Subject: Short belt-driven linear stage for our machine-builder range

Hello,

We supply motion components to builders of assembly, dispensing and labelling machines. They keep asking for a short belt-driven linear stage that they can bolt into a machine and drive with their own servo. Please design one with 200 mm of stroke. We expect to take 800 a year.

Lying flat, it must carry 40 kg, with the centre of gravity up to 100 mm to either side, and push with 265 N. With a 5 kg tool it must reach 2 m/s. The usual drive is a 400 W servo giving 1.27 N·m at 3,000 rpm, and three times that torque at peak, behind a 3:1 or 5:1 reducer. The stage should return to a position within 0.1 mm and run for 10,000 km. If the control fails, either end must catch the load from any speed this drive can give it.

There is room for 530 mm of length, 155 mm of width and 90 mm of height, input shaft included. Please stay under 7.5 kg.

Some faces are fixed by what our customers already have. Their motor adapters have a 47 mm spigot, 2 mm long, and four M4 screws on a 70 mm circle. They expect a 16 h7 shaft across the stage, standing out 32 mm, with a 5 mm keyway. Tooling plates have two rows of three M5 holes, 44 mm apart in the row and 126 mm between rows. Machine beds hold the stage with M5 in two rows 70 mm apart, at any point along it. Switches, also on M5, go anywhere along the sides.

It will work indoors at 10 to 40 °C, where chips and loose screws fall from above and must not reach the guides or belt. Belt tension must be adjustable with the motor in place.

We know you as a machining shop with bench assembly. Please plan without casting tools, and for fitters with hand tools and a bench press.

Kind regards

---

**What the numbers ask for**

- Side load: 40 kg is 392 N. At 100 mm off centre it tips the carriage with 39 N·m.
- Thrust: 1.27 N·m through 5:1 is 6.35 N·m at the input, and 19 N·m at peak.
- Speed: 2 m/s within 200 mm means speeding up and braking at 20 m/s², about 130 N for a 5 kg tool and a 1.4 kg carriage.
- Life: 10,000 km in 200 mm strokes is 50 million strokes. Anything that folds with each stroke is in doubt.

**Main choices**

| Question | Chosen | Weighed | Why it loses |
|---|---|---|---|
| Guide | two size 15 ball rails, 70 mm apart, belt between | one central rail | 39 N·m over a 15 mm rail is 2.6 kN on the balls; over 70 mm it is 560 N |
| Pulley | 25 teeth, 5 mm pitch | 20 teeth | only 0.35 mm of metal between keyway and tooth root |
| | | 30 teeth | 6.35 N·m / 23.9 mm = 266 N, with nothing left for losses |
| Cover | rigid, carriage reaching out at both sides | bellows | they fold 50 million times |
| Body | one hollow extrusion | milled from solid | the blank alone is 118 x 53.5 x 390 mm, 6.6 kg |

**From motor to carriage**

One turn moves the carriage 25 x 5 = 125 mm, so 2 m/s is 960 rpm; the 3:1 reducer gives 1,000. Through 5:1 the belt pulls 6.35 / 0.0199 = 319 N, which leaves 54 N for losses above the 265 N. Peak pull is 958 N.

Each run of belt is set to 1,000 N. With the carriage at the drive end, the short span takes about 92% of the pull, so it still holds 1,000 - 0.92 x 958, about 120 N. It never goes slack, which helps the return accuracy. The fitter sets the tension by ear or meter: the 395 mm lower run rings at 127 Hz.

The belt's back runs level with the carriage's underside, 54 mm up, and the lower run returns along the base's channel. The clamp hangs between the runner blocks and adds no height. It holds ten teeth of each belt end under a 3 mm steel lid, so the carriage can come off without freeing the belt.

**The drive head**

The 47 mm spigot suggests the bearing: a 6303 has that outside diameter, so one bore seats the bearing and centres the adapter. A 6203 sits in a blind seat on the closed side. Shaft, pulley and both bearings are pressed together on the bench and slide in as one. A wave washer of about 100 N takes out the end float against a circlip.

The weakest section in torsion is the 16 mm end, 13 mm across under its keyway: 16 x 19,050 / (π x 13³) = 44 N/mm². Even doubled for the keyway's notch, that is well under the 150 N/mm² or so that C45 bears in reversed torsion. The 45 mm chamber leaves 1.5 mm over the belt's back, less than the 2.05 mm tooth height, so the belt cannot jump.

**The idler and its tension**

The idler runs on two 6001 bearings over a fixed 10 mm pin. Its fork is 48 mm wide and slides in a 48.1 mm channel, which keeps it square. Two M5 screws through the far plate pull it, level with the pin. Two M4 screws through slots lock it. It can go 1 mm back and 4 mm on: from 1.6 mm back, the runner blocks would touch it before the far metal stop. The locking screws go in last, and until then the fork can slide 3.5 mm back for fitting the belt.

At worst the pin carries 2 x 1,000 + 958 = 2,958 N. Taken from arm centre to bearing centre, 10 mm, that bends it to 152 N/mm², under half of C45's yield.

**Stopping at both ends**

Two polyurethane buffers on the drive plate meet the carriage. At the far end the idler is in the way, and buffers on its fork would move with the belt's setting. So a stop block stands on the base between the belt's runs, and a dog on the clamp meets its buffers. After 5 mm of squeeze metal meets metal. The blocks are then still on the rails, 1.6 mm short of plate and fork.

A buffer pair should take about 15 J and push with 8 kN, still to be tested.

**Pieces, materials and processes**

| Pieces | Material | Process | What it asks of the shape |
|---|---|---|---|
| Base, carriage, cover | 6063-T6 | extruded, sawn, then milled or drilled | constant section, stock only on working faces |
| Side strips | PVC | extruded | slides in from the end |
| End plates, housing, fork, clamp, stop block | 6061-T6 | milled | few set-ups; both bearing seats cut in one |
| Pulleys | 6061-T6 | toothed bar, turned | the drive pulley's flanges separate, staked on |
| Pulley flanges | 6061-T6 | turned from tube | plain rings |
| Input shaft, idler pin | C45 | turned, ground | reliefs at the shaft's ground shoulders |
| Spacer, idler tube, bushes | 11SMnPb30 | turned | plain rings and one collar |
| Clamp lid | S235, zinc plated | laser-cut | flat |

At 800 a year extrusion dies are worth making. Rails, blocks, bearings, belt, buffers, key, circlip, washer and screws are bought.

**Fixing and cables**

T-slots with a 6.4 mm mouth run under the base, 70 mm apart, and along each side. They take M5 nuts for the bed and for switches. The stage has no cables or hoses of its own; those of motor and switches belong to the machine.

**Assembly and service**

1. Strips, dowels, rails and runner blocks go on the base.
2. The finished drive head is screwed on, then the stop block and the idler in its fork.
3. The belt is pushed in from the open far end. Turning the shaft draws it round the pulley. Both ends are laid in the clamp in plain view, and the lid is screwed down.
4. Carriage, far plate, tensioning and cover follow.

To retension, the motor stays. The cover must come off to reach the fork's locking screws, and so must a tooling plate that spans it.

**Check against the brief**

| Target | Verdict |
|---|---|
| 200 mm stroke | met: 207 mm between buffers |
| 530 x 155 x 90 mm | met: 474 x 139.5 x 78 mm |
| 7.5 kg | estimated at 6 to 6.4 kg; to be weighed |
| 40 kg, 100 mm off centre | met: (196 + 560) / 2 = 378 N on each near block at rest; peak pull with the load 100 mm off adds up to 96 N·m / 66 mm / 2 = 0.7 kN sideways; the blocks are rated for several kN |
| 265 N thrust | to be tested: met if losses stay under 54 N |
| 2 m/s with 5 kg | met by the 3:1 drive: 191 N of pull against about 130 N, before friction, which the 575 N peak covers |
| 0.1 mm return | to be tested |
| 10 to 40 °C | not shown: over 30 K the base outgrows the belt's steel cords by 395 x 30 x 0.000011 = 0.13 mm; the effect on tension and return has to be worked out |
| 10,000 km | idler bearings met: (5.1 kN / 1 kN)³ million turns x 125 mm, over 16,000 km at set tension, and 12,000 km if the rated 319 N always added its worst 36% to each run; guides, drive shaft and belt to be tested, the belt's 1,880 N peak first checked against its maker's rating |
| Catch the load at any speed | **missed**: with the carriage, 40 kg brings 32 J at the 5:1 drive's 1.25 m/s and 90 J at the 3:1 drive's 2.08 m/s, against 15 J. 5 kg at 2.08 m/s brings 14 J, and the motor's peak push of 575 N over 5 mm adds 3 J, so that is missed too |
| Shaft, adapter, tooling, bed and switch faces | shaft (16 h7, 32 mm out, 5 mm keyway), adapter (47 mm bore, four M4 on 70 mm) and tooling (M5, 44 x 126 mm) met; switches met, as the 116 mm carriage and its 207 mm of travel take up 323 mm, all beside the side slots of the 390 mm base; bed **missed** at the drive head, as its slots run along the base only. Question to the buyer: can beds do without the head's 74 mm? |
| Protection from above | met for what falls straight down, as the cover reaches 0.75 mm past the inside of each base wall; chips that bounce off the side walls to be tested once brush strips are worked out |
| Tension with motor in place | met, cover off |
| 800 a year, no casting tools, bench assembly | no casting and bench assembly met, by the processes and steps above; 800 a year not shown: machining times have to be worked out |

Weak spots:

- The buffers catch 40 kg only up to 0.85 m/s, and that with the motor off. The control must brake inside the stroke, or limit switches must sit 35 mm in with the 5:1 drive, plus 1.25 mm for each millisecond it takes to react. With 3:1, braking 40 kg from full speed takes about 160 mm, too much for this stroke, so the manual caps that load at 1.25 m/s, from which 575 N brakes it in 56 mm. None of this helps once the control has failed, so before release hydraulic shock absorbers must replace the buffers at both ends, sized for 90 J plus the motor's push, and for more if the servo can run past 3,000 rpm. Their stroke and seats have to be worked out, and may use up the 56 mm of length and 12 mm of height still free. The model still has the polyurethane buffers, and no bed slots under the drive head. Slots like the base's would break out of the head's sides and pass 0.15 mm under the circlip's groove, so if beds need them, a wider head with more metal below has to be worked out.
- The side slots are 11.5 mm high and open, so fine dust and bouncing chips can enter. Brush strips along them, their drag and their wear over 50 million strokes have to be worked out before release.
- At full squeeze the drive plate's two upper M4 screws carry about 5.4 kN each. Grade 8.8 holds only about 5.1 kN, so all eight plate screws are grade 12.9, which holds about 8.5 kN.
- The lip outside the circlip is 2.25 mm, too thin for the clip's full rating. It is meant for the washer's 100 N, so couplings must not pull on the shaft.

design.py (build123d, millimetres) builds the pieces and their assembly, and ends with product, the parts list, where each made piece names the folder of its shop programs. Its other words: bodies: what moves as one, the first standing still; joins: how the copies of a body hold; joints: a tree, each at 0 in the pose drawn; after: joints that move first; loose: taken away before the rest moves; flexible: thin and springy; stops: copies that meet at the end of a range; couples: gears, screws, belts and cables; order: each copy with the way it comes from, and how far; show: about six seconds of the product at work; set: formed after fitting; beside: lies by the product; in_place: wound, tied or threaded where it sits; carries: the load of its use; yearly: how many are made in a year; spec: the ratings, loads, sizes and flows of such a product; turn: leaves its place by turning; tools: tool points with their payload; tolerances: datums, sizes and fits that matter, by piece. Part 1 of 2:

FILE: design.py
"""Belt-driven linear stage: two size 15 ball rails, a 5M belt, a winged carriage, 200 mm of stroke, bare input shaft.

x runs across toward the shaft's end, y along the body from the drive end of the base, z up."""

import math

from build123d import *


# Metric screws and their holes; all but the cover's are fitted with medium thread lock
THREAD_PITCH = {3: 0.5, 4: 0.7, 5: 0.8}
TAP_DRILL = {3: 2.5, 4: 3.3, 5: 4.2}
CLEARANCE = {3: 3.4, 4: 4.5, 5: 5.5}
COUNTERBORE = {4: 8, 5: 10}
HEAD_SINK = {4: 4.5, 5: 5.5}
CAP_HEAD = {4: (7, 3), 5: (8.5, 4)}  # ISO 4762: head diameter, key
LEAD_IN = 0.3
DOWEL_D, DOWEL_L = 4, 12  # dowels
DOWEL_PRESS = (3.97, 7)  # diameter, depth: reamed
DOWEL_SLIP = (4.1, 5.5)  # drilled in the mating piece
DOWEL_PILOT, DOWEL_SUNK = 3.8, DOWEL_PRESS[1]

# Base extrusion
BASE_W, BASE_H, BASE_L = 118, 53.5, 390
BASE_TOP_R = 5.5
WALL_X = 53
CHANNEL_W, FLOOR_Z, CHANNEL_LEAD_IN = 48.1, 8, 0.6  # H9, milled with the rail seats: it guides the idler's fork
WAY_X, WAY_H, HOLD_X = 13, 0.5, 19  # fork and stop block stand on a raised way along each wall and are screwed to it
RELIEF_X, RELIEF_H = 12, 3.5  # the underside stands on two feet
SEAT_Z, SEAT_W, GUTTER_Z, SHOULDER_Z = 30, 15.5, 28.5, 32.5
VOID_X, VOID_Z = (28, 50.5), (9.5, 21.5)
SIDE_SLOT_Z, SLOT_MOUTH = 11.5, 6.4
SLOT_LIP, SLOT_W, SLOT_FLANK, SLOT_DEPTH = 1.8, 11, 1.6, 6.1  # slot 6 of 20 mm profiles: M5 hammer nuts drop in with the plates on
FLUTE_R, FLUTE_STEP, FLUTE_FIRST, FLUTES = 0.45, 1.6, 6.2, 3
STRIP_Z, STRIP_MOUTH, STRIP_ROOT, STRIP_DEPTH = 32.5, 8.4, 10, 1.5
STRIP_T, STRIP_PLAY = 1.2, 0.15
PORT, PORT_SLIT = (55.5, 46), 2  # open screw port of the upper end screws
LOW_SCREW = (51, 5)
BASE_DOWEL = (46, 25)
END_TAP_DEPTH = 12
STRIP_L = BASE_L - 0.5

# Guides: HIWIN EGR15U rails and EGH15CA blocks
RAIL_X = 35
RAIL_W, RAIL_H, RAIL_L, RAIL_Y = 15, 12.5, 343, 1
RAIL_FIRST, RAIL_PITCH, RAIL_HOLES = 31, 60, 6
RAIL_SINK_D, RAIL_SINK = 7.5, 5.3
CAP_D, CAP_T = 7.65, 1.1
BLOCK_W, BLOCK_H, BLOCK_GAP, BLOCK_STEEL_L, BLOCK_L = 34, 24, 4.5, 39.8, 56.8
BLOCK_PATTERN, BLOCK_THREAD = 26, 6
BLOCK_Y = 33  # from the carriage's middle
NIPPLE_DROP, NIPPLE_L = 5.5, 5.7
RIDE_Z = SEAT_Z + BLOCK_H  # block tops, carriage underside and the back of the belt

# Belt and pulleys: HTD 5M
PITCH, PULLEY_TEETH, BELT_TEETH, BELT_W = 5, 25, 183, 25
PITCH_LINE = 0.57  # from the pulley's rim to the cords
TOOTH_R, TOOTH_H = 1.45, 2.05
GROOVE_R, GROOVE_DEPTH, GROOVE_TIP_R = 1.6, 2.2, 0.45
LEAD = PITCH * PULLEY_TEETH
PITCH_R = LEAD / (2 * math.pi)
PULLEY_R = PITCH_R - PITCH_LINE
TOOTH_ANGLE = 360 / PULLEY_TEETH
CENTRES = (BELT_TEETH * PITCH - LEAD) / 2
AXIS_Z = 33
BELT_BACK_R = RIDE_Z - AXIS_Z
TUNNEL_W, TUNNEL_H = BELT_W + 2, 9.5  # for the lower run, under the stop block and the fork's bridge

# Cover, and the top of the end plates
TOP_Z, CROWN_X, CROWN_T = 76, 31, 2.5
EAVE_Z, EAVE_X, EAVE_T = 71, 35.5, 3.5
COVER_W, COVER_R, SKIRT_Z, SKIRT_T, SKIRT_TIP_R = 107.5, 5.4, 65, 2, 0.5
UNDER_CROWN_X, UNDER_EAVE_X, BLEND_R = 26.5, 32, 4
COVER_FLUTE_X, COVER_FLUTES, COVER_FLUTE_R, COVER_FLUTE_DEPTH = 17.5, 5, 2, 0.1
COVER_SCREW_X, COVER_SINK, EAVE_ROOT_R = 40, 0.6, 1  # the screws' heads lie on the flat of the eaves
COVER_PLAY = 0.3
COVER_SEAT_Z = EAVE_Z - EAVE_T

# End plates
PLATE_T, REBATE, PLATE_EDGE = 10, 8, 0.4
HAUNCH_Z = (50, 55)
SCOOP_X = 48.5
PORT_NOTCH = 5  # the upper counterbores open to the edge with blunt lips
COVER_TAP_DEPTH = 8.5
RUN_SLOT = (34, 7)  # one for each run of the belt; the web between them is the carriage's metal stop
NIPPLE_RELIEF = (9, 6.5)  # diameter, depth
BUFFER_X, BUFFER_Z = 19.5, 62.5
BUFFER = (15, 10, 4, 6)  # diameter, height, stud size and length
BUFFER_TAP_DEPTH = 7.1
BUFFER_SQUEEZE = 5  # then metal meets metal; by then a pair has taken 15 J: 40 kg at 0.85 m/s, or 6 kg at 2 m/s
BUFFER_FORCE = 8000  # N: a pair, fully squeezed
COVER_L = BASE_L + 2 * (REBATE - COVER_PLAY)
COVER_SCREW_Y = (BASE_L + REBATE) / 2

# Drive housing
HOUSING_W, HOUSING_L, HOUSING_H, HOUSING_EDGE = 78, 64, 62, 0.6
MOTOR_PCD, MOTOR_TAP_DEPTH = 70, 8  # for the adapter of a 60 mm servo or reducer, which centres in the bearing bore
POCKET_W, POCKET_H, POCKET_DEPTH, POCKET_R = 36, 44, 30, 5.5
CHAMBER_D, CHAMBER_X = 45, 20  # leads a new belt round the pulley, and leaves less than a tooth's height over its back
HOUSING_SCREW, HOUSING_TAP_DEPTH = (25, 21), 13
HOUSING_DOWEL = (32, -14)
DRIVE_BEARING = (17, 47, 14)  # 6303-2RS
BEARING_OUT_X = 35
BLIND_BEARING = (17, 40, 12)  # 6203-2RS, which passes through the chamber to its seat
WAVE_WASHER, WAVES = (39.5, 34, 0.5), 3  # outside, bore, thickness: its 100 N hold the shaft against the circlip
WAVE_FITTED, WAVE_BITE = 1.2, 0.15
CLIP_T, CLIP_GROOVE_D, CLIP_GROOVE_W = 1.75, 49.5, 1.85  # DIN 472, 47 mm bore
BORE_LEAD_IN = 0.5
BEARING_IN_X = BEARING_OUT_X - DRIVE_BEARING[2]
BLIND_END_X = BEARING_IN_X + BLIND_BEARING[2]
BLIND_FLOOR_X = BLIND_END_X + WAVE_FITTED
DRIVE_Y = -PLATE_T - HOUSING_L / 2
IDLER_Y = DRIVE_Y + CENTRES
RUN_SLOTS = [(0, AXIS_Z + side * (POCKET_H - RUN_SLOT[1]) / 2) for side in (1, -1)]

# Input shaft and drive pulley
INPUT_D, INPUT_OUT = 16, 32  # h7 shaft end, standing out of the housing
INPUT_KEYWAY = (5, 3, 25)  # DIN 6885: width, depth, length
JOURNAL_D = DRIVE_BEARING[0] + 0.01  # k6
HUB_BORE, HUB_PLAY = 20, 0.02
KEY_W, KEY_L, KEY_SUNK, HUB_KEYWAY = 6, 25, 3.5, 2.8  # DIN 6885 A 6 x 6, both keyways P9 for a reversing drive
KEY_SCREW, KEY_SCREW_X = (3, 4), 6  # size and length of the two set screws on the key
SHAFT_CHAMFER, RELIEF_W, RELIEF_DEPTH = 0.8, 2, 0.3
PULLEY_FACE = 27
FLANGE_D, FLANGE_T, FLANGE_SEAT_D, FLANGE_BEVEL = 43, 1.5, 31, 0.7
STAKE = 0.6  # the hub's rim, rolled over each flange
SHAFT_COLLAR_D = 24  # abutment of the pulley, and of the 6303, which needs 22.6
SPACER_D, SPACER_BORE = 23, 17.1  # abutment of the 6203, which needs 21.2; it clamps the pulley's hub to the collar
SHAFT_END_X = HOUSING_W / 2 + INPUT_OUT
JOURNAL_END_X = BEARING_OUT_X + 0.5
HUB_X = PULLEY_FACE / 2 + FLANGE_T + STAKE
SPACER_L = BEARING_IN_X - HUB_X
SEAT_END_X = HUB_X - 0.5
KEY_TOP_R = HUB_BORE / 2 - KEY_SUNK + KEY_W

# Idler and its fork
IDLER_BEARING = (12, 28, 8)  # 6001-2RS, C3 for its tight seat: 16,000 km at the belt's tension
IDLER_FACE, IDLER_RIB_D = 28, 25
IDLER_SEAT_D = IDLER_BEARING[1] - 0.025  # the middle of P7, which stays tight when warm; a flat ram presses on both rings
EYE_D = 10  # H7, in the fork and the bushes
PIN_D, BUSH_D = EYE_D - 0.02, IDLER_BEARING[0] - 0.02  # f7
SLEEVE_D, SLEEVE_BORE, BUSH_L = 16, 12.1, 11
FORK_W, FORK_GAP, FORK_L, FORK_NOSE, FORK_TOP_Z, FORK_EDGE = 48, 32, 43, 10, 53, 0.6
FORK_FRONT, BRIDGE_T, FORK_ROOT_R = 33, 11, 6.5  # the bridge lies ahead of the idler, between the belt's runs
HOLD_Z = 26  # seat of the screws that hold down fork and stop block
FORK_SCREW_Y, SLACKEN, TAKE_UP = -24, 1, 4  # the fork's slots let it go back and on by so much; from 1.6 back, the blocks would touch it before the metal stop
PULL_TAP_DEPTH = 16.5
PIN_SCREW_SINK = 9
IDLER_PLAY = 0.15
ARM_X = (FORK_W + FORK_GAP) / 4
TUBE_L = IDLER_FACE - 2 * IDLER_BEARING[2]
COLLAR_T = (FORK_GAP - IDLER_FACE) / 2 - IDLER_PLAY
FORK_BACK = FORK_L - FORK_NOSE

# Stop block, between the belt's runs: buffers and metal stop of the far end
STOP_Y, STOP_W, STOP_L, STOP_TOP_Z = 282.5, 47.6, 34, 34
STOP_HORN, STOP_HORN_Z = (24, 12), (38, 42)  # width and length of its root, and the levels of its tip
STOP_BUFFER, STOP_SCREW_PITCH = (10, 27), 23

# Carriage, measured from its underside
CARRIAGE_L, CARRIAGE_W, CARRIAGE_EDGE = 116, 137, 0.4
WING_T, WING_H, WING_LINE_Z = 11, 24, 6.5
TROUGH_X, TROUGH_H, RIDGE_X, RIDGE_H = 27, 9, 21.5, 15
WALL_RELIEF_X, WALL_RELIEF_H = (52.5, 60), 1
LOAD_PITCH, LOAD_TAP_DEPTH = 44, 12
CLAMP_SCREW, CLAMP_SCREW_SEAT = (BELT_W / 2 + 2.3, 8 * PITCH), 8
CROSS_Y = 20
CROSS_SLOTS = ((18, 6, 8, 90), (23, 4, 4, 0))  # length, width, depth, direction
CARRIAGE_Y = 188
BLOCK_SCREW_SEAT = TROUGH_H - HEAD_SINK[4]
LOAD_X = (CARRIAGE_W - WING_T) / 2

# Belt clamp and its lid, measured from the carriage's underside
CLAMP_W, CLAMP_L, CLAMP_T = 2 * RAIL_X - BLOCK_W - 0.4, 100, 11  # between the blocks
CLAMP_BED_W, CLAMP_BED = BELT_W + 0.5, 1.4  # keeps the belt off the screws, and squeezes its back by a sixth when the lid seats
CLAMP_GROOVE_R, CLAMP_GROOVE_DEPTH = 1.5, 3.8
CLAMP_THREAD_SINK = CLAMP_GROOVE_DEPTH + 0.5  # the threads begin below the grooves
CROSSBAR = (68, 2 * BLOCK_Y - BLOCK_L - 0.4)  # between the blocks' end caps; it stands on the rails until the screws lift it 0.5
ROOT_RELIEF, ROOT_RELIEF_L, ROOT_RELIEF_R, ROOT_RELIEF_H = 2, 7, 3, CLAMP_T + 0.5  # at the crossbar's roots, for the end caps' corners
CLAMP_DOWEL_X, CLAMP_DOWEL_L, LID_SCREW_X = 23, 16, 29.5
NOSE_W, NOSE_DROP = 18, 5  # meets the drive plate when the buffers are squeezed
DOG_FACE_Y, DOG_L, DOG_H = -2.5, 12, 24  # meets the stop block's buffers, then its horn
LID_W, LID_T, LID_BAR, LID_R, LID_PLAY = 35, 3, (72, 14), 3, 0.5  # sunk in the carriage
LID_SINK_D, LID_DOWEL_D = 6.8, 4.3
CLAMP_DOWEL_HOLE = CLAMP_DOWEL_L - DOWEL_SUNK - LID_T + 0.5
NOSE_Y = CARRIAGE_L / 2 + BUFFER[1] - BUFFER_SQUEEZE

# Ratings. On the metal stops the blocks are still on the rails, 1.6 mm short of the drive plate and of the fork
TRAVEL = (BUFFER[1] + CARRIAGE_L / 2 - CARRIAGE_Y, STOP_Y - BUFFER[1] - DOG_FACE_Y - CARRIAGE_Y)
STROKE = 200
OVERRUN = (TRAVEL[1] - TRAVEL[0] - STROKE) / 2
PAYLOAD_KG, THRUST = 40, 265
INPUT_TORQUE = 1.27 * 5  # N m: the customer's 400 W servo through 5:1; 3:1 gives 2,000 mm/s with less load
PEAK_TORQUE = 3 * INPUT_TORQUE
PEAK_PULL = 1000 * PEAK_TORQUE / PITCH_R
BELT_TENSION = 1000  # N in each run, more than the whole peak pull, so that the short span stays taut; the lower run then rings at 127 Hz

COVER_FOOT, COVER_LEAN, COVER_SLEW = (111.6, 207.5), 63, 9
COVER_LIFT = 90
LOOSE_SCREWS = [(84, 150 + 14 * k) for k in range(4)]

UP = (Align.CENTER, Align.CENTER, Align.MIN)
DOWN = (Align.CENTER, Align.CENTER, Align.MAX)
SIDES = (1, -1)


def pair(x, y):
    return [(x, y), (-x, y)]


def four(x, y):
    return [(x, y), (-x, y), (-x, -y), (x, -y)]


# Hole patterns
END_SCREWS = pair(*PORT) + pair(*LOW_SCREW)
RAIL_HOLE_YS = [RAIL_FIRST + k * RAIL_PITCH for k in range(RAIL_HOLES)]
RAIL_SCREWS = [(side * RAIL_X, RAIL_Y + y) for side in SIDES for y in RAIL_HOLE_YS[::side]]
BLOCK_HOLES = four(BLOCK_PATTERN / 2, BLOCK_PATTERN / 2)
BLOCKS = four(RAIL_X, BLOCK_Y)
BLOCK_SCREWS = [(x + dx, y + dy) for x, y in BLOCKS for dx, dy in BLOCK_HOLES]
CLAMP_SCREWS = [(side * CLAMP_SCREW[0], side * k * CLAMP_SCREW[1]) for side in SIDES for k in (-1, 0, 1)]
CLAMP_GROOVES = round(CLAMP_L / PITCH)
KEY_SCREWS = [(0, side * KEY_SCREW_X) for side in SIDES]
CLAMP_DOWELS, LID_SCREWS = pair(CLAMP_DOWEL_X, 0), pair(LID_SCREW_X, 0)
STOP_SCREWS = [(x, STOP_L / 2 + y) for x, y in four(HOLD_X, STOP_SCREW_PITCH / 2)]
STOP_DOWELS = pair(HOLD_X, STOP_L / 2)
FORK_SCREWS = pair(HOLD_X, FORK_SCREW_Y)
HOLD_SCREWS = [(x, STOP_Y + y) for x, y in STOP_SCREWS] + [(x, IDLER_Y + y) for x, y in FORK_SCREWS]
FLOOR_DOWELS = [(x, STOP_Y + y) for x, y in STOP_DOWELS]
LOAD_HOLES = [(side * LOAD_X, side * k * LOAD_PITCH) for side in SIDES for k in (-1, 0, 1)]
MOTOR_HOLES = four(*[MOTOR_PCD / 2 * math.cos(math.radians(45))] * 2)
HEAD_SCREWS = [(x, AXIS_Z + z) for x, z in four(*HOUSING_SCREW)]
HEAD_DOWELS = pair(HOUSING_DOWEL[0], AXIS_Z + HOUSING_DOWEL[1])
COVER_HOLES = four(COVER_SCREW_X, COVER_SCREW_Y)


def front(y):
    """The face at y that looks toward the drive end; its second axis is up."""
    return Plane((0, y, 0), x_dir=(1, 0, 0), z_dir=(0, -1, 0))


def back(y):
    """The face at y that looks toward the far end; its second axis is up."""
    return Plane((0, y, 0), x_dir=(-1, 0, 0), z_dir=(0, 1, 0))


def flank(x):
    """The side face at x, looking outward; its second axis is up."""
    side = math.copysign(1, x)
    return Plane((x, 0, 0), x_dir=(0, side, 0), z_dir=(side, 0, 0))


def under(z):
    return Plane((0, 0, z), x_dir=(1, 0, 0), z_dir=(0, 0, -1))


def outline(corners):
    """A face through the corners (x, y) or (x, y, radius)."""
    with BuildSketch() as sketch:
        with BuildLine():
            Polyline(*[corner[:2] for corner in corners], close=True)
        make_face()
        for x, y, radius in (corner for corner in corners if len(corner) > 2):
            fillet(sketch.vertices().sort_by_distance((x, y, 0))[0], radius)
    return sketch.sketch


def symmetric(half):
    """A face from the corners of its right half, listed upward."""
    return outline(half + [(-x, *rest) for x, *rest in reversed(half)])


def broken_rectangle(width, height, edge):
    with BuildSketch() as sketch:
        Rectangle(width, height)
        chamfer(sketch.vertices(), edge)
    return sketch.sketch


def t_slot():
    """A T-slot that opens at the origin and runs in along y."""
    mouth, wall, knee = SLOT_MOUTH / 2, SLOT_W / 2, SLOT_LIP + SLOT_FLANK
    return symmetric([(mouth + 0.4, -1), (mouth + 0.4, 0), (mouth, 0.4), (mouth, SLOT_LIP, 0.4), (wall, SLOT_LIP, 0.5), (wall, knee, 0.5), (wall + knee - SLOT_DEPTH, SLOT_DEPTH, 0.5)])


def holes(face, spots, *steps, lead_in=0):
    """Cuts stepped holes, each step a (diameter, depth), into a face of the part being built."""
    with Locations(face), Locations(*spots):
        for d, depth in steps:
            Cylinder(d / 2, depth, align=DOWN, mode=Mode.SUBTRACT)
        if lead_in:
            Cone(steps[0][0] / 2, steps[0][0] / 2 + lead_in, lead_in, align=DOWN, mode=Mode.SUBTRACT)


def core_depth(size, depth):
    """How deep the tap drill goes for a thread of that depth."""
    return round(depth + 1.5 * THREAD_PITCH[size] + 0.2, 1)


def tapped(face, spots, size, depth, lead_in=LEAD_IN):
    holes(face, spots, (size, depth), (TAP_DRILL[size], core_depth(size, depth)), lead_in=lead_in)


def counterbored(face, spots, size, depth, sink=None, lead_in=0):
    holes(face, spots, (COUNTERBORE[size], sink or HEAD_SINK[size]), (CLEARANCE[size], depth), lead_in=lead_in)


def dowel_seats(face, spots):
    holes(face, spots, DOWEL_PRESS, (DOWEL_PILOT, DOWEL_SUNK + 0.5), lead_in=LEAD_IN)


def turned(profile):
    """Revolves the corners (radius, z) about the Z axis into the part being built."""
    revolve(Plane.XZ * outline(profile), Axis.Z)


def base_section(stock=0):
    """The extrusion; stock stands on the feet, the rail seats and their shoulders, and the channel's walls and ways."""
    edge, datum, wall = BASE_W / 2, RAIL_X - RAIL_W / 2, CHANNEL_W / 2
    with BuildSketch() as section:
        add(outline([(0, RELIEF_H), (RELIEF_X, RELIEF_H, 2), (RELIEF_X + RELIEF_H + stock, -stock), (edge - 0.6 - stock, -stock), (edge, 0.6), (edge, BASE_H, BASE_TOP_R),
                     (WALL_X, BASE_H, 0.4), (WALL_X, GUTTER_Z, 1), (datum + SEAT_W + 1, GUTTER_Z, 0.5), (datum + SEAT_W, SEAT_Z - 0.3), (datum + SEAT_W, SEAT_Z + stock),
                     (datum + stock, SEAT_Z + stock), (datum + stock, SHOULDER_Z), (wall + CHANNEL_LEAD_IN, SHOULDER_Z), (wall - stock, SHOULDER_Z - CHANNEL_LEAD_IN - stock),
                     (wall - stock, FLOOR_Z + stock), (WAY_X + stock, FLOOR_Z + stock), (WAY_X - WAY_H, FLOOR_Z - WAY_H), (0, FLOOR_Z - WAY_H)]))
        with Locations((sum(VOID_X) / 2, sum(VOID_Z) / 2)):
            RectangleRounded(VOID_X[1] - VOID_X[0], VOID_Z[1] - VOID_Z[0], 2.5, mode=Mode.SUBTRACT)
        with Locations(Pos(RAIL_X, 0), Location((edge, SIDE_SLOT_Z, 0), 90)):  # the slot in the foot
            add(t_slot(), mode=Mode.SUBTRACT)
        with Locations(Location((edge, STRIP_Z, 0), 90)):
            add(symmetric([(STRIP_MOUTH / 2, 0), (STRIP_ROOT / 2, STRIP_DEPTH)]), mode=Mode.SUBTRACT)
        with Locations(*[(edge, STRIP_Z + side * (FLUTE_FIRST + k * FLUTE_STEP)) for side in SIDES for k in range(FLUTES)]):
            Circle(FLUTE_R, mode=Mode.SUBTRACT)
        with Locations(PORT):
            Circle(TAP_DRILL[4] / 2, mode=Mode.SUBTRACT)
            Rectangle(PORT[0] - WALL_X + 1, PORT_SLIT, align=(Align.MAX, Align.CENTER), mode=Mode.SUBTRACT)
        mirror(about=Plane.YZ)
    return section.sketch


def make_base():
    with BuildPart() as base:
        extrude(front(0) * base_section(), -BASE_L)
        holes(Plane.XY.offset(SEAT_Z), RAIL_SCREWS, (4, SEAT_Z - VOID_Z[1] + 1), lead_in=LEAD_IN)
        holes(Plane.XY.offset(FLOOR_Z), HOLD_SCREWS, (4, FLOOR_Z), lead_in=LEAD_IN)
        holes(Plane.XY.offset(FLOOR_Z), FLOOR_DOWELS, DOWEL_SLIP, lead_in=LEAD_IN)
        for end in (front(0), back(BASE_L)):
            tapped(end, END_SCREWS, 4, END_TAP_DEPTH, lead_in=0)
            dowel_seats(end, pair(*BASE_DOWEL))
    return base.part


def strip_section():
    """Slides into the dovetail; y runs outward from the groove's floor."""
    taper = (STRIP_ROOT - STRIP_MOUTH) / 2 / STRIP_DEPTH
    root = STRIP_ROOT / 2 - STRIP_PLAY
    return symmetric([(root, 0), (root - taper * STRIP_T, STRIP_T)])


def make_side_strip():
    with BuildPart() as strip:
        extrude(front(0) * strip_section(), STRIP_L / 2, both=True)
    return strip.part


def cover_section():
    edge, inside = COVER_W / 2, COVER_W / 2 - SKIRT_T
    with BuildSketch() as section:
        add(symmetric([(UNDER_CROWN_X, TOP_Z - CROWN_T, BLEND_R), (UNDER_EAVE_X, COVER_SEAT_Z, BLEND_R), (inside, COVER_SEAT_Z, 1.5),
                       (inside, SKIRT_Z, SKIRT_TIP_R), (edge, SKIRT_Z, SKIRT_TIP_R), (edge, EAVE_Z, COVER_R), (EAVE_X, EAVE_Z, EAVE_ROOT_R), (CROWN_X, TOP_Z, BLEND_R)]))
        with Locations(*[(side * (COVER_FLUTE_X + k * FLUTE_STEP), TOP_Z + COVER_FLUTE_R - COVER_FLUTE_DEPTH) for side in SIDES for k in range(COVER_FLUTES)]):
            Circle(COVER_FLUTE_R, mode=Mode.SUBTRACT)
    return section.sketch


def make_cover():
    with BuildPart() as cover:
        extrude(front(0) * cover_section(), COVER_L / 2, both=True)
        holes(Plane.XY.offset(EAVE_Z), COVER_HOLES, (CLEARANCE[4], EAVE_T), lead_in=COVER_SINK)
    return cover.part


def plate_outline():
    return symmetric([(BASE_W / 2, 0, 2), (BASE_W / 2, HAUNCH_Z[0], 7), (COVER_W / 2, HAUNCH_Z[1], 5), (COVER_W / 2, EAVE_Z, COVER_R),
                      (EAVE_X, EAVE_Z, BLEND_R), (CROWN_X, TOP_Z, BLEND_R)])


def rebate_outline():
    """What is cut from a plate for the cover, which bears on the two eaves only."""
    ledge, out = SKIRT_Z - COVER_PLAY, BASE_W / 2 + 4
    return symmetric([(UNDER_CROWN_X - 0.2, TOP_Z - CROWN_T - COVER_PLAY, BLEND_R), (UNDER_EAVE_X - 0.5, COVER_SEAT_Z, BLEND_R), (SCOOP_X, COVER_SEAT_Z, 2),
                      (SCOOP_X + COVER_SEAT_Z - ledge, ledge, 3.2), (out, ledge), (out, TOP_Z + 8)])


def end_plate():
    """What both plates share. The inner face lies at y = 0, the outer one toward -y."""
    with BuildPart() as plate:
        extrude(front(0) * plate_outline(), PLATE_T)
        chamfer(plate.faces().sort_by(Axis.Y)[0].edges(), PLATE_EDGE)
        extrude(front(0) * rebate_outline(), REBATE, dir=(0, -1, 0), mode=Mode.SUBTRACT)
        counterbored(front(-PLATE_T), END_SCREWS, 4, PLATE_T, lead_in=PLATE_EDGE)
        with BuildSketch(front(-PLATE_T)), Locations(*pair(BASE_W / 2, PORT[1])):
            Rectangle(BASE_W - 2 * PORT[0], PORT_NOTCH)
        extrude(amount=-HEAD_SINK[4], mode=Mode.SUBTRACT)
        holes(back(0), pair(*BASE_DOWEL), DOWEL_SLIP, lead_in=LEAD_IN)
        tapped(Plane.XY.offset(COVER_SEAT_Z), pair(COVER_SCREW_X, -REBATE / 2), 4, COVER_TAP_DEPTH)
    return plate.part


def make_drive_plate():
    with BuildPart() as plate:
        add(end_plate())
        with BuildSketch(front(0)), Locations(*RUN_SLOTS):
            SlotOverall(*RUN_SLOT)
        extrude(amount=PLATE_T, mode=Mode.SUBTRACT)
        sides = plate.faces().filter_by(Axis.Y).sort_by(SortBy.AREA)[-2:]
        chamfer([edge for side in sides for slot in side.inner_wires().sort_by(SortBy.LENGTH)[-2:] for edge in slot.edges()], BORE_LEAD_IN)
        counterbored(back(0), HEAD_SCREWS, 5, PLATE_T)
        holes(back(0), pair(RAIL_X, RIDE_Z - NIPPLE_DROP), NIPPLE_RELIEF)
        tapped(back(0), pair(BUFFER_X, BUFFER_Z), BUFFER[2], BUFFER_TAP_DEPTH)
        holes(front(-PLATE_T), HEAD_DOWELS, DOWEL_SLIP, lead_in=LEAD_IN)
    return plate.part


def make_far_plate():
    with BuildPart() as plate:
        add(end_plate())
        counterbored(front(-PLATE_T), pair(ARM_X, AXIS_Z), 5, PLATE_T)  # tension screws
    return plate.part


def make_drive_housing():
    """The shaft's axis is X; the pocket opens toward +y. Shaft, pulley and bearings go in as one from +x; the other side is closed."""
    face = flank(HOUSING_W / 2)
    with BuildPart() as housing:
        extrude(Plane.YZ * broken_rectangle(HOUSING_L, HOUSING_H, HOUSING_EDGE), HOUSING_W / 2, both=True)
        chamfer(housing.faces().filter_by(Axis.X).edges(), HOUSING_EDGE)
        with BuildSketch(back(HOUSING_L / 2)):
            RectangleRounded(POCKET_W, POCKET_H, POCKET_R)
        extrude(amount=-POCKET_DEPTH, mode=Mode.SUBTRACT)
        chamfer(housing.faces().sort_by(Axis.Y)[-1].inner_wires()[0].edges(), BORE_LEAD_IN)
        holes(face, [(0, 0)], (DRIVE_BEARING[1], HOUSING_W / 2 - CHAMBER_X), (CHAMBER_D, HOUSING_W / 2 + CHAMBER_X), lead_in=BORE_LEAD_IN)
        holes(face.offset(-HOUSING_W / 2 - CHAMBER_X), [(0, 0)], (BLIND_BEARING[1], BLIND_FLOOR_X - CHAMBER_X), lead_in=BORE_LEAD_IN)
        holes(flank(BEARING_OUT_X + CLIP_T), [(0, 0)], (CLIP_GROOVE_D, CLIP_GROOVE_W))
        tapped(face, MOTOR_HOLES, 4, MOTOR_TAP_DEPTH)
        tapped(back(HOUSING_L / 2), four(*HOUSING_SCREW), 5, HOUSING_TAP_DEPTH)
        dowel_seats(back(HOUSING_L / 2), pair(*HOUSING_DOWEL))
    return housing.part


def shaft_profile():
    """(radius, z) from the input end to the other; z = 0 is the middle of the pulley."""
    end, journal, seat, collar = INPUT_D / 2, JOURNAL_D / 2, (HUB_BORE - HUB_PLAY) / 2, SHAFT_COLLAR_D / 2

    def relief(r, shoulder, way):
        return [(r, shoulder + way * RELIEF_W), (r - RELIEF_DEPTH, shoulder + way * RELIEF_W), (r - RELIEF_DEPTH, shoulder)][::way]

    return [(end - SHAFT_CHAMFER, SHAFT_END_X), (end, SHAFT_END_X - SHAFT_CHAMFER), (end, JOURNAL_END_X + 1), (journal, JOURNAL_END_X - 0.5), *relief(journal, BEARING_IN_X, 1),
            (collar - LEAD_IN, BEARING_IN_X), (collar, BEARING_IN_X - LEAD_IN), (collar, HUB_X), *relief(seat, HUB_X, -1),
            (seat, BORE_LEAD_IN - SEAT_END_X), (seat - BORE_LEAD_IN, -SEAT_END_X), *relief(journal, -SEAT_END_X, -1),
            (journal, SHAFT_CHAMFER - BLIND_END_X), (journal - SHAFT_CHAMFER, -BLIND_END_X)]


def make_input_shaft():
    width, depth, length = INPUT_KEYWAY
    with BuildPart() as shaft:
        turned([(0, SHAFT_END_X), *shaft_profile(), (0, -BLIND_END_X)])
        with BuildSketch(flank(HUB_BORE / 2 - KEY_SUNK)):
            SlotOverall(KEY_L, KEY_W, rotation=90)
        with BuildSketch(flank(INPUT_D / 2 - depth)), Locations((0, SHAFT_END_X)):
            SlotOverall(2 * length, width, rotation=90)
        extrude(amount=KEY_W, mode=Mode.SUBTRACT)
    return shaft.part


def pulley_section():
    """Toothed bar, HTD 5M, with a groove on the X axis."""
    with BuildSketch() as section:
        Circle(PULLEY_R)
        with PolarLocations(PULLEY_R - GROOVE_DEPTH + 2 * GROOVE_R, PULLEY_TEETH):
            SlotOverall(4 * GROOVE_R, 2 * GROOVE_R, mode=Mode.SUBTRACT)
        fillet([v for v in section.vertices() if math.hypot(v.X, v.Y) > PULLEY_R - 0.01], GROOVE_TIP_R)
    return section.sketch


def make_drive_pulley():
    with BuildPart() as pulley:
        extrude(pulley_section(), PULLEY_FACE / 2, both=True)
        Cylinder(FLANGE_SEAT_D / 2, 2 * HUB_X)
        with Locations(*[(0, 0, side * (HUB_X - STAKE / 2)) for side in SIDES]):
            Cylinder(FLANGE_SEAT_D / 2 + STAKE, STAKE)
        for face in (Plane.XY.offset(HUB_X), under(-HUB_X)):
            holes(face, [(0, 0)], (HUB_BORE, HUB_X), lead_in=BORE_LEAD_IN)
        Box(HUB_BORE / 2 + HUB_KEYWAY, KEY_W, 2 * HUB_X, align=(Align.MIN, Align.CENTER, Align.CENTER), mode=Mode.SUBTRACT)
        holes(flank(PULLEY_R), KEY_SCREWS, (KEY_SCREW[0], PULLEY_R - KEY_TOP_R))
    return pulley.part


def flange_profile():
    """(radius, z); the bevel on the face at z = 0 leads the belt in."""
    bore = FLANGE_SEAT_D / 2 + 0.02
    return [(bore, 0), (PULLEY_R, 0), (FLANGE_D / 2, FLANGE_BEVEL), (FLANGE_D / 2, FLANGE_T), (bore, FLANGE_T)]


def make_pulley_flange():
    with BuildPart() as flange:
        turned(flange_profile())
    return flange.part


def ring(outside, bore, length, edge=LEAD_IN):
    with BuildPart() as tube:
        Cylinder(outside / 2, length, align=UP)
        Hole(bore / 2)
        chamfer(tube.edges().filter_by(GeomType.CIRCLE), edge)
    return tube.part


def make_drive_spacer():
    return ring(SPACER_D, SPACER_BORE, SPACER_L)


def make_idler_tube():
    return ring(SLEEVE_D, SLEEVE_BORE, TUBE_L)


def make_idler_bush():
    """Stays in its bearing while the pin goes through; the collar, from z = 0 up, keeps the idler off the fork."""
    with BuildPart() as bush:
        Cylinder(SLEEVE_D / 2, COLLAR_T, align=UP)
        Cylinder(BUSH_D / 2, BUSH_L, align=DOWN)
        Hole(EYE_D / 2)
        ends = bush.faces().filter_by(Axis.Z).sort_by(Axis.Z)
        chamfer(ends[0].edges() + ends[-1].edges(), LEAD_IN)
    return bush.part


def make_idler_pulley():
    with BuildPart() as pulley:
        extrude(pulley_section(), IDLER_FACE / 2, both=True)
        for face in (Plane.XY.offset(IDLER_FACE / 2), under(-IDLER_FACE / 2)):
            holes(face, [(0, 0)], (IDLER_SEAT_D, IDLER_BEARING[2]), (IDLER_RIB_D, IDLER_FACE / 2), lead_in=BORE_LEAD_IN)
    return pulley.part


def make_idler_pin():
    with BuildPart() as pin:
        Cylinder(PIN_D / 2, FORK_W)
        chamfer(pin.edges().filter_by(GeomType.CIRCLE), SHAFT_CHAMFER)
    return pin.part


def fork_outline():
    """Seen from above: the bridge, and two arms that are open to the rear, where the belt is folded over the idler."""
    return symmetric([(FORK_W / 2, -FORK_FRONT, 2), (FORK_W / 2, FORK_BACK), (FORK_GAP / 2, FORK_BACK), (FORK_GAP / 2, BRIDGE_T - FORK_FRONT, FORK_ROOT_R)])


def make_idler_fork():
    """The pin's axis is X; the bridge lies toward -y."""
    foot, top = FLOOR_Z - AXIS_Z, FORK_TOP_Z - AXIS_Z
    with BuildPart() as fork:
        extrude(Plane.XY.offset(foot) * fork_outline(), top - foot, dir=(0, 0, 1))
        chamfer(fork.faces().sort_by(Axis.Z)[0].edges(), FORK_EDGE)
        with Locations((0, -FORK_NOSE, HOLD_Z - AXIS_Z)):
            Box(FORK_W, FORK_FRONT, FORK_TOP_Z, align=(Align.CENTER, Align.MAX, Align.MIN), mode=Mode.SUBTRACT)
        chamfer(fork.edges().group_by(Axis.Z)[-1], FORK_EDGE)
        with Locations((0, 0, foot)):
            Box(TUNNEL_W, 2 * FORK_FRONT, TUNNEL_H, align=UP, mode=Mode.SUBTRACT)
        with BuildSketch(Plane.XY.offset(foot)), Locations(*FORK_SCREWS), Locations((0, (SLACKEN - TAKE_UP) / 2)):
            SlotCenterToCenter(SLACKEN + TAKE_UP, CLEARANCE[4], rotation=90)
        extrude(amount=HOLD_Z - FLOOR_Z, mode=Mode.SUBTRACT)
        for side in SIDES:
            holes(flank(side * FORK_W / 2), [(0, 0)], (EYE_D, FORK_W / 2), lead_in=BORE_LEAD_IN)
        holes(under(foot), pair(ARM_X, 0), (CLEARANCE[4], PIN_SCREW_SINK), (4, -foot))
        tapped(back(FORK_BACK), pair(ARM_X, 0), 5, PULL_TAP_DEPTH)
    return fork.part


def make_stop_block():
    """Straddles the belt's lower run. The buffers' face lies at y = 0, and the horn reaches out above them."""
    (horn_w, horn_l), (horn_low, horn_top), reach = STOP_HORN, STOP_HORN_Z, BUFFER[1] - BUFFER_SQUEEZE
    ahead = (Align.CENTER, Align.MIN, Align.MIN)
    with BuildPart() as block:
        with Locations((0, 0, FLOOR_Z)):
            Box(STOP_W, STOP_L, STOP_TOP_Z - FLOOR_Z, align=ahead)
            chamfer(block.edges().filter_by(Axis.Y).group_by(Axis.Z)[0], CHANNEL_LEAD_IN)
            Box(horn_w, horn_l, horn_top - FLOOR_Z, align=ahead)
            Box(TUNNEL_W, STOP_L, TUNNEL_H, align=ahead, mode=Mode.SUBTRACT)
        with Locations((0, -reach, horn_low)):
            Box(horn_w, reach, horn_top - horn_low, align=ahead)
        counterbored(Plane.XY.offset(STOP_TOP_Z), STOP_SCREWS, 4, STOP_TOP_Z, sink=STOP_TOP_Z - HOLD_Z)
        dowel_seats(under(FLOOR_Z), [(x, -y) for x, y in STOP_DOWELS])
        tapped(front(0), pair(*STOP_BUFFER), BUFFER[2], BUFFER_TAP_DEPTH)
    return block.part


def carriage_section(stock=0):
    """The extrusion; stock stands on the underside and the wing tops."""
    edge, wing, (near, far) = CARRIAGE_W / 2, CARRIAGE_W / 2 - WING_T, WALL_RELIEF_X
    with BuildSketch() as section:
        add(symmetric([(near, -stock), (near, WALL_RELIEF_H, 0.5), (far, WALL_RELIEF_H, 0.5), (far, -stock), (edge - 0.6, -stock), (edge, 0.6),
                       (edge, WING_H - 0.5), (edge - 0.5, WING_H + stock), (wing + 0.5, WING_H + stock), (wing, WING_H - 0.5),
                       (wing, TROUGH_H, 1.5), (TROUGH_X, TROUGH_H, 1.5), (RIDGE_X, RIDGE_H, 1.5)]))
        with Locations(*pair(edge + 0.1, WING_LINE_Z)):
            Circle(FLUTE_R, mode=Mode.SUBTRACT)
    return section.sketch


def lid_outline(play=0):
    """A cross; with play, its pocket in the carriage."""
    x, y, bar_x, bar_y = (size / 2 + play for size in (LID_W, CLAMP_L, *LID_BAR))
    outer, inner = LID_R + play, LID_R - play
    return symmetric([(x, -y, outer), (x, -bar_y, inner), (bar_x, -bar_y, outer), (bar_x, bar_y, outer), (x, bar_y, inner), (x, y, outer)])


def upper_edges(edges):
    """The edges of the carriage's end from one wing top to the other."""
    return [edge for edge in edges if min(corner.Z for corner in edge.vertices()) > WING_LINE_Z + 1]


def make_carriage():
    ridge = Plane.XY.offset(RIDGE_H)
    with BuildPart() as carriage:
        extrude(front(0) * carriage_section(), CARRIAGE_L / 2, both=True)
        chamfer(upper_edges(carriage.faces().filter_by(Axis.Y).edges()), CARRIAGE_EDGE)
        extrude(lid_outline(LID_PLAY), LID_T, dir=(0, 0, 1), mode=Mode.SUBTRACT)
        holes(under(LID_T), CLAMP_DOWELS, (DOWEL_SLIP[0], CLAMP_DOWEL_HOLE), lead_in=LEAD_IN)
        counterbored(ridge, BLOCK_SCREWS, 4, RIDGE_H, sink=RIDGE_H - BLOCK_SCREW_SEAT)
        counterbored(ridge, CLAMP_SCREWS, 4, RIDGE_H, sink=RIDGE_H - CLAMP_SCREW_SEAT)
        tapped(Plane.XY.offset(WING_H), LOAD_HOLES, 5, LOAD_TAP_DEPTH)
        for length, width, depth, direction in CROSS_SLOTS:
            with BuildSketch(ridge), Locations((0, CROSS_Y)):
                SlotOverall(length, width, rotation=direction)
            extrude(amount=-depth, mode=Mode.SUBTRACT)
    return carriage.part


def clamp_outline():
    """Seen from above: nose, body and crossbar."""
    x, y, bar_x, bar_y = (size / 2 for size in (CLAMP_W, CLAMP_L, *CROSSBAR))
    waist, run_out = x - ROOT_RELIEF, bar_y + ROOT_RELIEF_L
    quarter = [(bar_x, bar_y, 1), (waist, bar_y, ROOT_RELIEF_R), (waist, run_out - ROOT_RELIEF, ROOT_RELIEF_R), (x, run_out), (x, y, 1)]
    return symmetric([(NOSE_W / 2, -NOSE_Y, 1), (NOSE_W / 2, -y, ROOT_RELIEF_R), *[(across, -along, *radius) for across, along, *radius in reversed(quarter)], *quarter])


def make_belt_clamp():
    """Holds both belt ends, ten teeth each; the lid lies on its two ledges, at z = 0."""
    with BuildPart() as groove:
        with BuildSketch():
            SlotOverall(CLAMP_BED_W + 2 * CLAMP_GROOVE_R, 2 * CLAMP_GROOVE_R)
        extrude(amount=CLAMP_GROOVE_R - CLAMP_GROOVE_DEPTH)
        with BuildSketch(Plane.XY.offset(CLAMP_GROOVE_R - CLAMP_GROOVE_DEPTH)):
            SlotOverall(CLAMP_BED_W + 2 * CLAMP_GROOVE_R, 2 * CLAMP_GROOVE_R)
            split(bisect_by=Plane.XZ)
        revolve(axis=Axis((0, 0, CLAMP_GROOVE_R - CLAMP_GROOVE_DEPTH), (1, 0, 0)), revolution_arc=180)
    with BuildPart() as clamp:
        extrude(clamp_outline(), CLAMP_T, dir=(0, 0, -1))
        with Locations((0, DOG_FACE_Y - DOG_L / 2, -CLAMP_T)):
            Box(CLAMP_W, DOG_L, DOG_H, align=DOWN)
        with BuildSketch():
            Rectangle(CLAMP_W, 2 * (DOG_L - DOG_FACE_Y))
            add(clamp_outline(), mode=Mode.SUBTRACT)
        extrude(amount=ROOT_RELIEF_H, dir=(0, 0, -1), mode=Mode.SUBTRACT)
        with Locations((0, -CLAMP_L / 2, 0)):
            Box(CLAMP_W, NOSE_Y, NOSE_DROP, align=(Align.CENTER, Align.MAX, Align.MAX), mode=Mode.SUBTRACT)
        Box(CLAMP_BED_W, CLAMP_L, CLAMP_BED, align=DOWN, mode=Mode.SUBTRACT)
        with GridLocations(0, PITCH, 1, CLAMP_GROOVES):
            add(groove.part, mode=Mode.SUBTRACT)
        with BuildSketch(), Locations(*[(x + math.copysign(COUNTERBORE[4] / 2, x), y) for x, y in CLAMP_SCREWS if y]):
            SlotCenterToCenter(COUNTERBORE[4], COUNTERBORE[4])
        extrude(amount=-CLAMP_THREAD_SINK, mode=Mode.SUBTRACT)
        holes(Plane.XY, CLAMP_SCREWS, (COUNTERBORE[4], CLAMP_THREAD_SINK))
        holes(Plane.XY.offset(-CLAMP_THREAD_SINK), CLAMP_SCREWS, (4, CLAMP_T - CLAMP_THREAD_SINK), lead_in=LEAD_IN)
        holes(Plane.XY, LID_SCREWS, (3, CLAMP_T), lead_in=LEAD_IN)
        dowel_seats(Plane.XY, CLAMP_DOWELS)
    return clamp.part


def lid_blank():
    """The lid's outline, with a notch for each of the four outer clamp screws."""
    with BuildSketch() as blank:
        add(lid_outline())
        with Locations(*[(x + math.copysign(CLEARANCE[4] / 2, x), y) for x, y in CLAMP_SCREWS if y]):
            SlotCenterToCenter(CLEARANCE[4], CLEARANCE[4], mode=Mode.SUBTRACT)
    return blank.sketch


def make_clamp_lid():
    """Shuts the belt's ends in the clamp before the carriage goes on."""
    top = Plane.XY.offset(LID_T)
    with BuildPart() as lid:
        extrude(lid_blank(), LID_T, dir=(0, 0, 1))
        holes(top, pair(CLAMP_SCREW[0], 0), (CLEARANCE[4], LID_T))
        holes(top, CLAMP_DOWELS, (LID_DOWEL_D, LID_T))
        holes(top, LID_SCREWS, (CLEARANCE[3], LID_T), lead_in=(LID_SINK_D - CLEARANCE[3]) / 2)
    return lid.part


# Bought parts


def belt_tooth(run):
    """Where a tooth stands, run mm along the cords from the top of the idler; its X axis points into the loop."""
    laps, rest = divmod(run, CENTRES + LEAD / 2)
    if rest <= CENTRES:
        place = Location((CENTRES / 2 - rest, PULLEY_R, 0), -90)
    else:
        place = Pos(-CENTRES / 2, 0) * Rot(Z=math.degrees((rest - CENTRES) / PITCH_R)) * Location((0, PULLEY_R, 0), -90)
    return Pos(CENTRES / 2, 0) * Rot(Z=180 * laps) * place


def make_belt():
    """The origin is on the input shaft."""
    with BuildPart() as belt:
        with BuildSketch(Plane.YZ):
            with Locations((CENTRES / 2, 0)):
                SlotCenterToCenter(CENTRES, 2 * BELT_BACK_R)
                SlotCenterToCenter(CENTRES, 2 * PULLEY_R, mode=Mode.SUBTRACT)
            with Locations(*[belt_tooth((k + 0.5) * PITCH) for k in range(BELT_TEETH)]), Locations((TOOTH_H - TOOTH_R - 0.35, 0)):
                SlotOverall(2 * TOOTH_R + 0.7, 2 * TOOTH_R)
        extrude(amount=BELT_W / 2, both=True)
    return belt.part


def rail_section(play=0):
    foot, waist, top = RAIL_W / 2 + play, RAIL_W / 2 - 2 + play, RAIL_H + play
    return symmetric([(foot - 0.5, 0), (foot, 0.5), (foot, 3), (waist, 4.8), (waist, 6.6), (foot, 8.6), (foot, top - 1.7), (foot - 1.7, top)])


def make_rail():
    with BuildPart() as rail:
        extrude(front(0) * rail_section(), -RAIL_L)
        holes(Plane.XY.offset(RAIL_H), [(0, y) for y in RAIL_HOLE_YS], (RAIL_SINK_D, RAIL_SINK), (CLEARANCE[4], RAIL_H))
    return rail.part


def make_rail_cap():
    with BuildPart() as cap:
        Cylinder(CAP_D / 2, CAP_T, align=DOWN)
    return cap.part


def make_runner_block():
    with BuildPart() as block:
        with BuildSketch(front(0)):
            add(symmetric([(BLOCK_W / 2, BLOCK_GAP, 1), (BLOCK_W / 2, BLOCK_H, 0.5)]))
            add(rail_section(0.03), mode=Mode.SUBTRACT)
        extrude(amount=BLOCK_STEEL_L / 2, both=True)
        holes(Plane.XY.offset(BLOCK_H), BLOCK_HOLES, (4, BLOCK_THREAD + 1))
    return block.part


def make_block_end_cap():
    """Ball return and wiper, with its two screw heads and the grease port."""
    end = front(-BLOCK_L / 2)
    with BuildPart() as cap:
        with BuildSketch(end):
            add(symmetric([(BLOCK_W / 2 - 0.3, BLOCK_GAP + 0.2, 1.5), (BLOCK_W / 2 - 0.3, BLOCK_H - 0.8, 1)]))
            add(rail_section(0.1), mode=Mode.SUBTRACT)
        extrude(amount=-(BLOCK_L - BLOCK_STEEL_L) / 2)
        holes(end, [(0, BLOCK_H - NIPPLE_DROP)], (4, 4))
        with BuildSketch(end), Locations(*pair(12.5, 12)):
            Circle(2.6)
            Circle(2.1, mode=Mode.SUBTRACT)
            Rectangle(2.4, 0.6)
            Rectangle(0.6, 2.4)
        extrude(amount=-1, mode=Mode.SUBTRACT)
    return cap.part


def make_grease_nipple():
    with BuildPart() as nipple:
        turned([(0, -3.5), (2, -3.5), (2, 3), (2.3, 4, 1), (2.3, NIPPLE_L, 1.2), (0.6, NIPPLE_L), (0.6, NIPPLE_L - 0.4), (0, NIPPLE_L - 0.4)])
        with BuildSketch():
            RegularPolygon(2.75, 6, major_radius=False)
        extrude(amount=3)
    return nipple.part


def ball_track(bore, outside, width, play=0):
    with BuildPart() as track, Locations((0, 0, width / 2)):
        Torus((bore + outside) / 4, 0.15 * (outside - bore) + play)
    return track.part


def bearing_inner(bore, outside, width):
    with BuildPart() as inner:
        add(ring(bore + 0.3 * (outside - bore), bore, width, edge=0.02 * outside))
        add(ball_track(bore, outside, width, play=0.04), mode=Mode.SUBTRACT)
    return inner.part


def bearing_outer(bore, outside, width):
    """A recess in each face takes a seal."""
    with BuildPart() as outer:
        Cylinder(outside / 2, width, align=UP)
        chamfer(outer.edges().filter_by(GeomType.CIRCLE), LEAD_IN)
        for face in (Plane.XY.offset(width), under(0)):
            holes(face, [(0, 0)], (outside - 0.22 * (outside - bore), 1), (bore + 0.3 * (outside - bore) + 0.1, width))
        add(ball_track(bore, outside, width))
    return outer.part


def bearing_seal(bore, outside, width):
    with BuildPart() as seal:
        with Locations((0, 0, 0.2)):
            Cylinder((outside - 0.22 * (outside - bore)) / 2, 0.8, align=UP)
        Hole((bore + 0.3 * (outside - bore) + 0.1) / 2)
    return seal.part


def make_circlip():
    """DIN 472 as it lies in its groove, the gap toward +X."""
    with BuildPart() as clip:
        with BuildSketch():
            Circle(CLIP_GROOVE_D / 2)
            with Locations((0.9, 0)):
                Circle(CLIP_GROOVE_D / 2 - 3.5, mode=Mode.SUBTRACT)
            with PolarLocations(21, 2, start_angle=-16, angular_range=64):
                Circle(2.8)
                Circle(1.25, mode=Mode.SUBTRACT)
            Rectangle(CLIP_GROOVE_D, 7, align=(Align.MIN, Align.CENTER), mode=Mode.SUBTRACT)
        extrude(amount=CLIP_T)
    return clip.part

def make_wave_washer():
    outside, bore, thickness = WAVE_WASHER
    rise, angles = WAVE_FITTED + WAVE_BITE - thickness, [k * math.pi / (4 * WAVES) for k in range(8 * WAVES)]
    rims = [Edge.make_spline([Vector(d / 2 * math.cos(a), d / 2 * math.sin(a), rise * (1 - math.cos(WAVES * a)) / 2) for a in angles], periodic=True) for d in (bore, outside)]
    with BuildPart() as washer:
        add(Solid.extrude(Face.make_surface_from_curves(*rims), (0, 0, thickness)))
    return washer.part


def make_key():
    with BuildPart() as key:
        with BuildSketch(flank(HUB_BORE / 2 - KEY_SUNK)):
            SlotOverall(KEY_L, KEY_W, rotation=90)
        extrude(amount=KEY_W)
    return key.part


def buffer(d, height, stud, stud_l):
    with BuildPart() as rubber:
        Cylinder(d / 2, height, align=UP)
        fillet(rubber.edges().sort_by(Axis.Z)[-1], d / 16)
        Cylinder(stud / 2, stud_l, align=DOWN)
    return rubber.part


def socket(top, key, depth):
    with BuildSketch(Plane.XY.offset(top)) as hexagon:
        RegularPolygon(key / 2, 6, major_radius=False)
    extrude(hexagon.sketch, -depth, mode=Mode.SUBTRACT)


def cap_screw(size, length):
    head, key = CAP_HEAD[size]
    tip = 0.12 * size
    with BuildPart() as screw:
        turned([(0, -length), (size / 2 - tip, -length), (size / 2, tip - length), (size / 2, 0), (head / 2, 0), (head / 2, 0.9 * size), (head / 2 - 0.1 * size, size), (0, size)])
        socket(size, key, 0.55 * size)
    return screw.part


def set_screw(size, length):
    tip = 0.12 * size
    with BuildPart() as screw:
        turned([(0, -length), (size / 2 - tip, -length), (size / 2, tip - length), (size / 2, 0), (0, 0)])
        socket(0, size / 2, 0.6 * size)
    return screw.part


def make_cover_screw():
    """ISO 7380 M4x10."""
    with BuildPart() as screw:
        with BuildSketch(Plane.XZ):
            with BuildLine():
                Polyline((1.6, 2.2), (0, 2.2), (0, -10), (1.5, -10), (2, -9.5), (2, 0), (3.8, 0), (3.8, 0.35))
                RadiusArc((1.6, 2.2), (3.8, 0.35), 4.2)
            make_face()
        revolve(axis=Axis.Z)
        socket(2.2, 2.5, 1.4)
    return screw.part


def make_lid_screw():
    """ISO 10642 M3x10."""
    with BuildPart() as screw:
        turned([(0, -10), (1.2, -10), (1.5, -9.7), (1.5, -1.86), (3.36, 0), (0, 0)])
        socket(0, 2, 1.3)
    return screw.part


def dowel_pin(length):
    with BuildPart() as dowel:
        Cylinder(DOWEL_D / 2, length, align=UP)
        chamfer(dowel.edges().filter_by(GeomType.CIRCLE), 0.4)
    return dowel.part


def on(face, spots):
    return [face.location * Pos(*spot) for spot in spots]


def on_axis(y, x=0, spin=0):
    """A round piece's place on the cross shaft at y; its Z axis points outward from the middle."""
    return Pos(0, y, AXIS_Z) * flank(x).location * Rot(Z=spin)


def swing(start, end):
    """The pivot, axis, angle and lift of the one turn that carries a piece from one place to another."""
    move = end * start.inverse()
    x, y, z = (move.x_axis.direction, move.y_axis.direction, move.z_axis.direction)
    axis = Vector(y.Z - z.Y, z.X - x.Z, x.Y - y.X).normalized()
    angle = math.acos((x.X + y.Y + z.Z - 1) / 2)
    lift = move.position.dot(axis) / axis.Z
    across = move.position - Vector(0, 0, lift)
    pivot = (across + axis.cross(across) / math.tan(angle / 2)) / 2
    return pivot + axis * (BASE_L / 2 / axis.Y), axis, math.degrees(angle), lift


# The pulleys stand with their teeth in the belt's
DRIVE_SPIN = 90 - 4.5 * TOOTH_ANGLE
COVER_FITTED = Pos(0, BASE_L / 2, 0)
COVER_LEANING = (Pos(*COVER_FOOT, SKIRT_TIP_R) * Rot(Z=COVER_SLEW) * Rot(Y=COVER_LEAN) * Pos(SKIRT_TIP_R - COVER_W / 2, 0, -SKIRT_Z - SKIRT_TIP_R))
COVER_PIVOT, COVER_AXIS, COVER_TURN, COVER_SEATED = swing(COVER_LEANING, COVER_FITTED)

if __name__ == "__main__":
    strip, rail, rail_cap, block, end_cap, nipple = make_side_strip(), make_rail(), make_rail_cap(), make_runner_block(), make_block_end_cap(), make_grease_nipple()
    flange, bush, dowel, clamp_dowel = make_pulley_flange(), make_idler_bush(), dowel_pin(DOWEL_L), dowel_pin(CLAMP_DOWEL_L)
    drive_seal, blind_seal = bearing_seal(*DRIVE_BEARING), bearing_seal(*BLIND_BEARING)
    idler_inner, idler_outer, idler_seal = bearing_inner(*IDLER_BEARING), bearing_outer(*IDLER_BEARING), bearing_seal(*IDLER_BEARING)
    m4x10, m4x16, m4x20, m4x25, m5x16, m5x20 = cap_screw(4, 10), cap_screw(4, 16), cap_screw(4, 20), cap_screw(4, 25), cap_screw(5, 16), cap_screw(5, 20)
    pin_screw, key_screw, lid_screw, cover_screw, end_buffer = set_screw(4, 8), set_screw(*KEY_SCREW), make_lid_screw(), make_cover_screw(), buffer(*BUFFER)
    carriage_at = Pos(0, CARRIAGE_Y, RIDE_Z)
    blocks_at = [Pos(x, CARRIAGE_Y + y, SEAT_Z) * Rot(Z=180 * (y > 0)) for x, y in BLOCKS]
    drive_bearing_at, blind_bearing_at = on_axis(DRIVE_Y, BEARING_IN_X), on_axis(DRIVE_Y, -BEARING_IN_X)
    idler_bearings_at = [on_axis(IDLER_Y, side * TUBE_L / 2) for side in SIDES]
    far_face = BASE_L + PLATE_T

    assembly = Compound(children=[
        Location((0, 0, 0)) * make_base(),  # Base-1
        *[Location((side * (BASE_W / 2 - STRIP_DEPTH), BASE_L / 2, STRIP_Z), (0, side * 90, 0)) * strip for side in SIDES],  # Side strip
        *[Pos(side * RAIL_X, RAIL_Y, SEAT_Z) * rail for side in SIDES],  # Rail
        *[Pos(x, y, SEAT_Z + RAIL_H - RAIL_SINK) * m4x16 for x, y in RAIL_SCREWS],  # Rail screw
        *[Pos(x, y, SEAT_Z + RAIL_H) * rail_cap for x, y in RAIL_SCREWS],  # Rail cap
        *[place * dowel for face in (front(DOWEL_SUNK), back(BASE_L - DOWEL_SUNK)) for place in on(face, pair(*BASE_DOWEL))],  # Dowel
        *[place * dowel for place in on(back(-PLATE_T - DOWEL_SUNK), HEAD_DOWELS)],  # Dowel
        *[Pos(x, y, FLOOR_Z + DOWEL_SUNK - DOWEL_L) * dowel for x, y in FLOOR_DOWELS],  # Dowel
        Location((0, 0, 0)) * make_drive_plate(),  # Drive plate-1
        Location((0, BASE_L, 0), 180) * make_far_plate(),  # Far plate-1
        *[place * m4x16 for face in (front(HEAD_SINK[4] - PLATE_T), back(far_face - HEAD_SINK[4])) for place in on(face, END_SCREWS)],  # Plate screw
        *[place * end_buffer for place in on(back(0), pair(BUFFER_X, BUFFER_Z))],  # Buffer
        Location((0, DRIVE_Y, AXIS_Z)) * make_drive_housing(),  # Drive housing-1
        *[place * m5x16 for place in on(back(-HEAD_SINK[5]), HEAD_SCREWS)],  # Housing screw
        on_axis(DRIVE_Y, spin=DRIVE_SPIN) * make_input_shaft(),  # Input shaft-1
        on_axis(DRIVE_Y, spin=DRIVE_SPIN) * make_key(),  # Key-1
        on_axis(DRIVE_Y, spin=DRIVE_SPIN) * make_drive_pulley(),  # Drive pulley-1
        *[on_axis(DRIVE_Y, spin=DRIVE_SPIN) * place * key_screw for place in on(flank(KEY_TOP_R + KEY_SCREW[1]), KEY_SCREWS)],  # Key screw
        *[on_axis(DRIVE_Y, side * PULLEY_FACE / 2) * flange for side in SIDES],  # Pulley flange
        on_axis(DRIVE_Y, -HUB_X) * make_drive_spacer(),  # Drive spacer-1
        drive_bearing_at * bearing_inner(*DRIVE_BEARING),  # Drive bearing inner-1
        drive_bearing_at * bearing_outer(*DRIVE_BEARING),  # Drive bearing outer-1
        *[drive_bearing_at * face.location * drive_seal for face in (Plane.XY, under(DRIVE_BEARING[2]))],  # Drive bearing seal
        blind_bearing_at * bearing_inner(*BLIND_BEARING),  # Blind bearing inner-1
        blind_bearing_at * bearing_outer(*BLIND_BEARING),  # Blind bearing outer-1
        *[blind_bearing_at * face.location * blind_seal for face in (Plane.XY, under(BLIND_BEARING[2]))],  # Blind bearing seal
        on_axis(DRIVE_Y, WAVE_BITE - BLIND_END_X) * make_wave_washer(),  # Wave washer-1
        on_axis(DRIVE_Y, BEARING_OUT_X) * make_circlip(),  # Circlip-1
        Location((0, IDLER_Y, AXIS_Z)) * make_idler_fork(),  # Idler fork-1
        on_axis(IDLER_Y) * make_idler_pin(),  # Idler pin-1
        on_axis(IDLER_Y, spin=DRIVE_SPIN) * make_idler_pulley(),  # Idler pulley-1
        on_axis(IDLER_Y) * Pos(Z=-TUBE_L / 2) * make_idler_tube(),  # Idler tube-1
        *[on_axis(IDLER_Y, side * IDLER_FACE / 2) * bush for side in SIDES],  # Idler bush
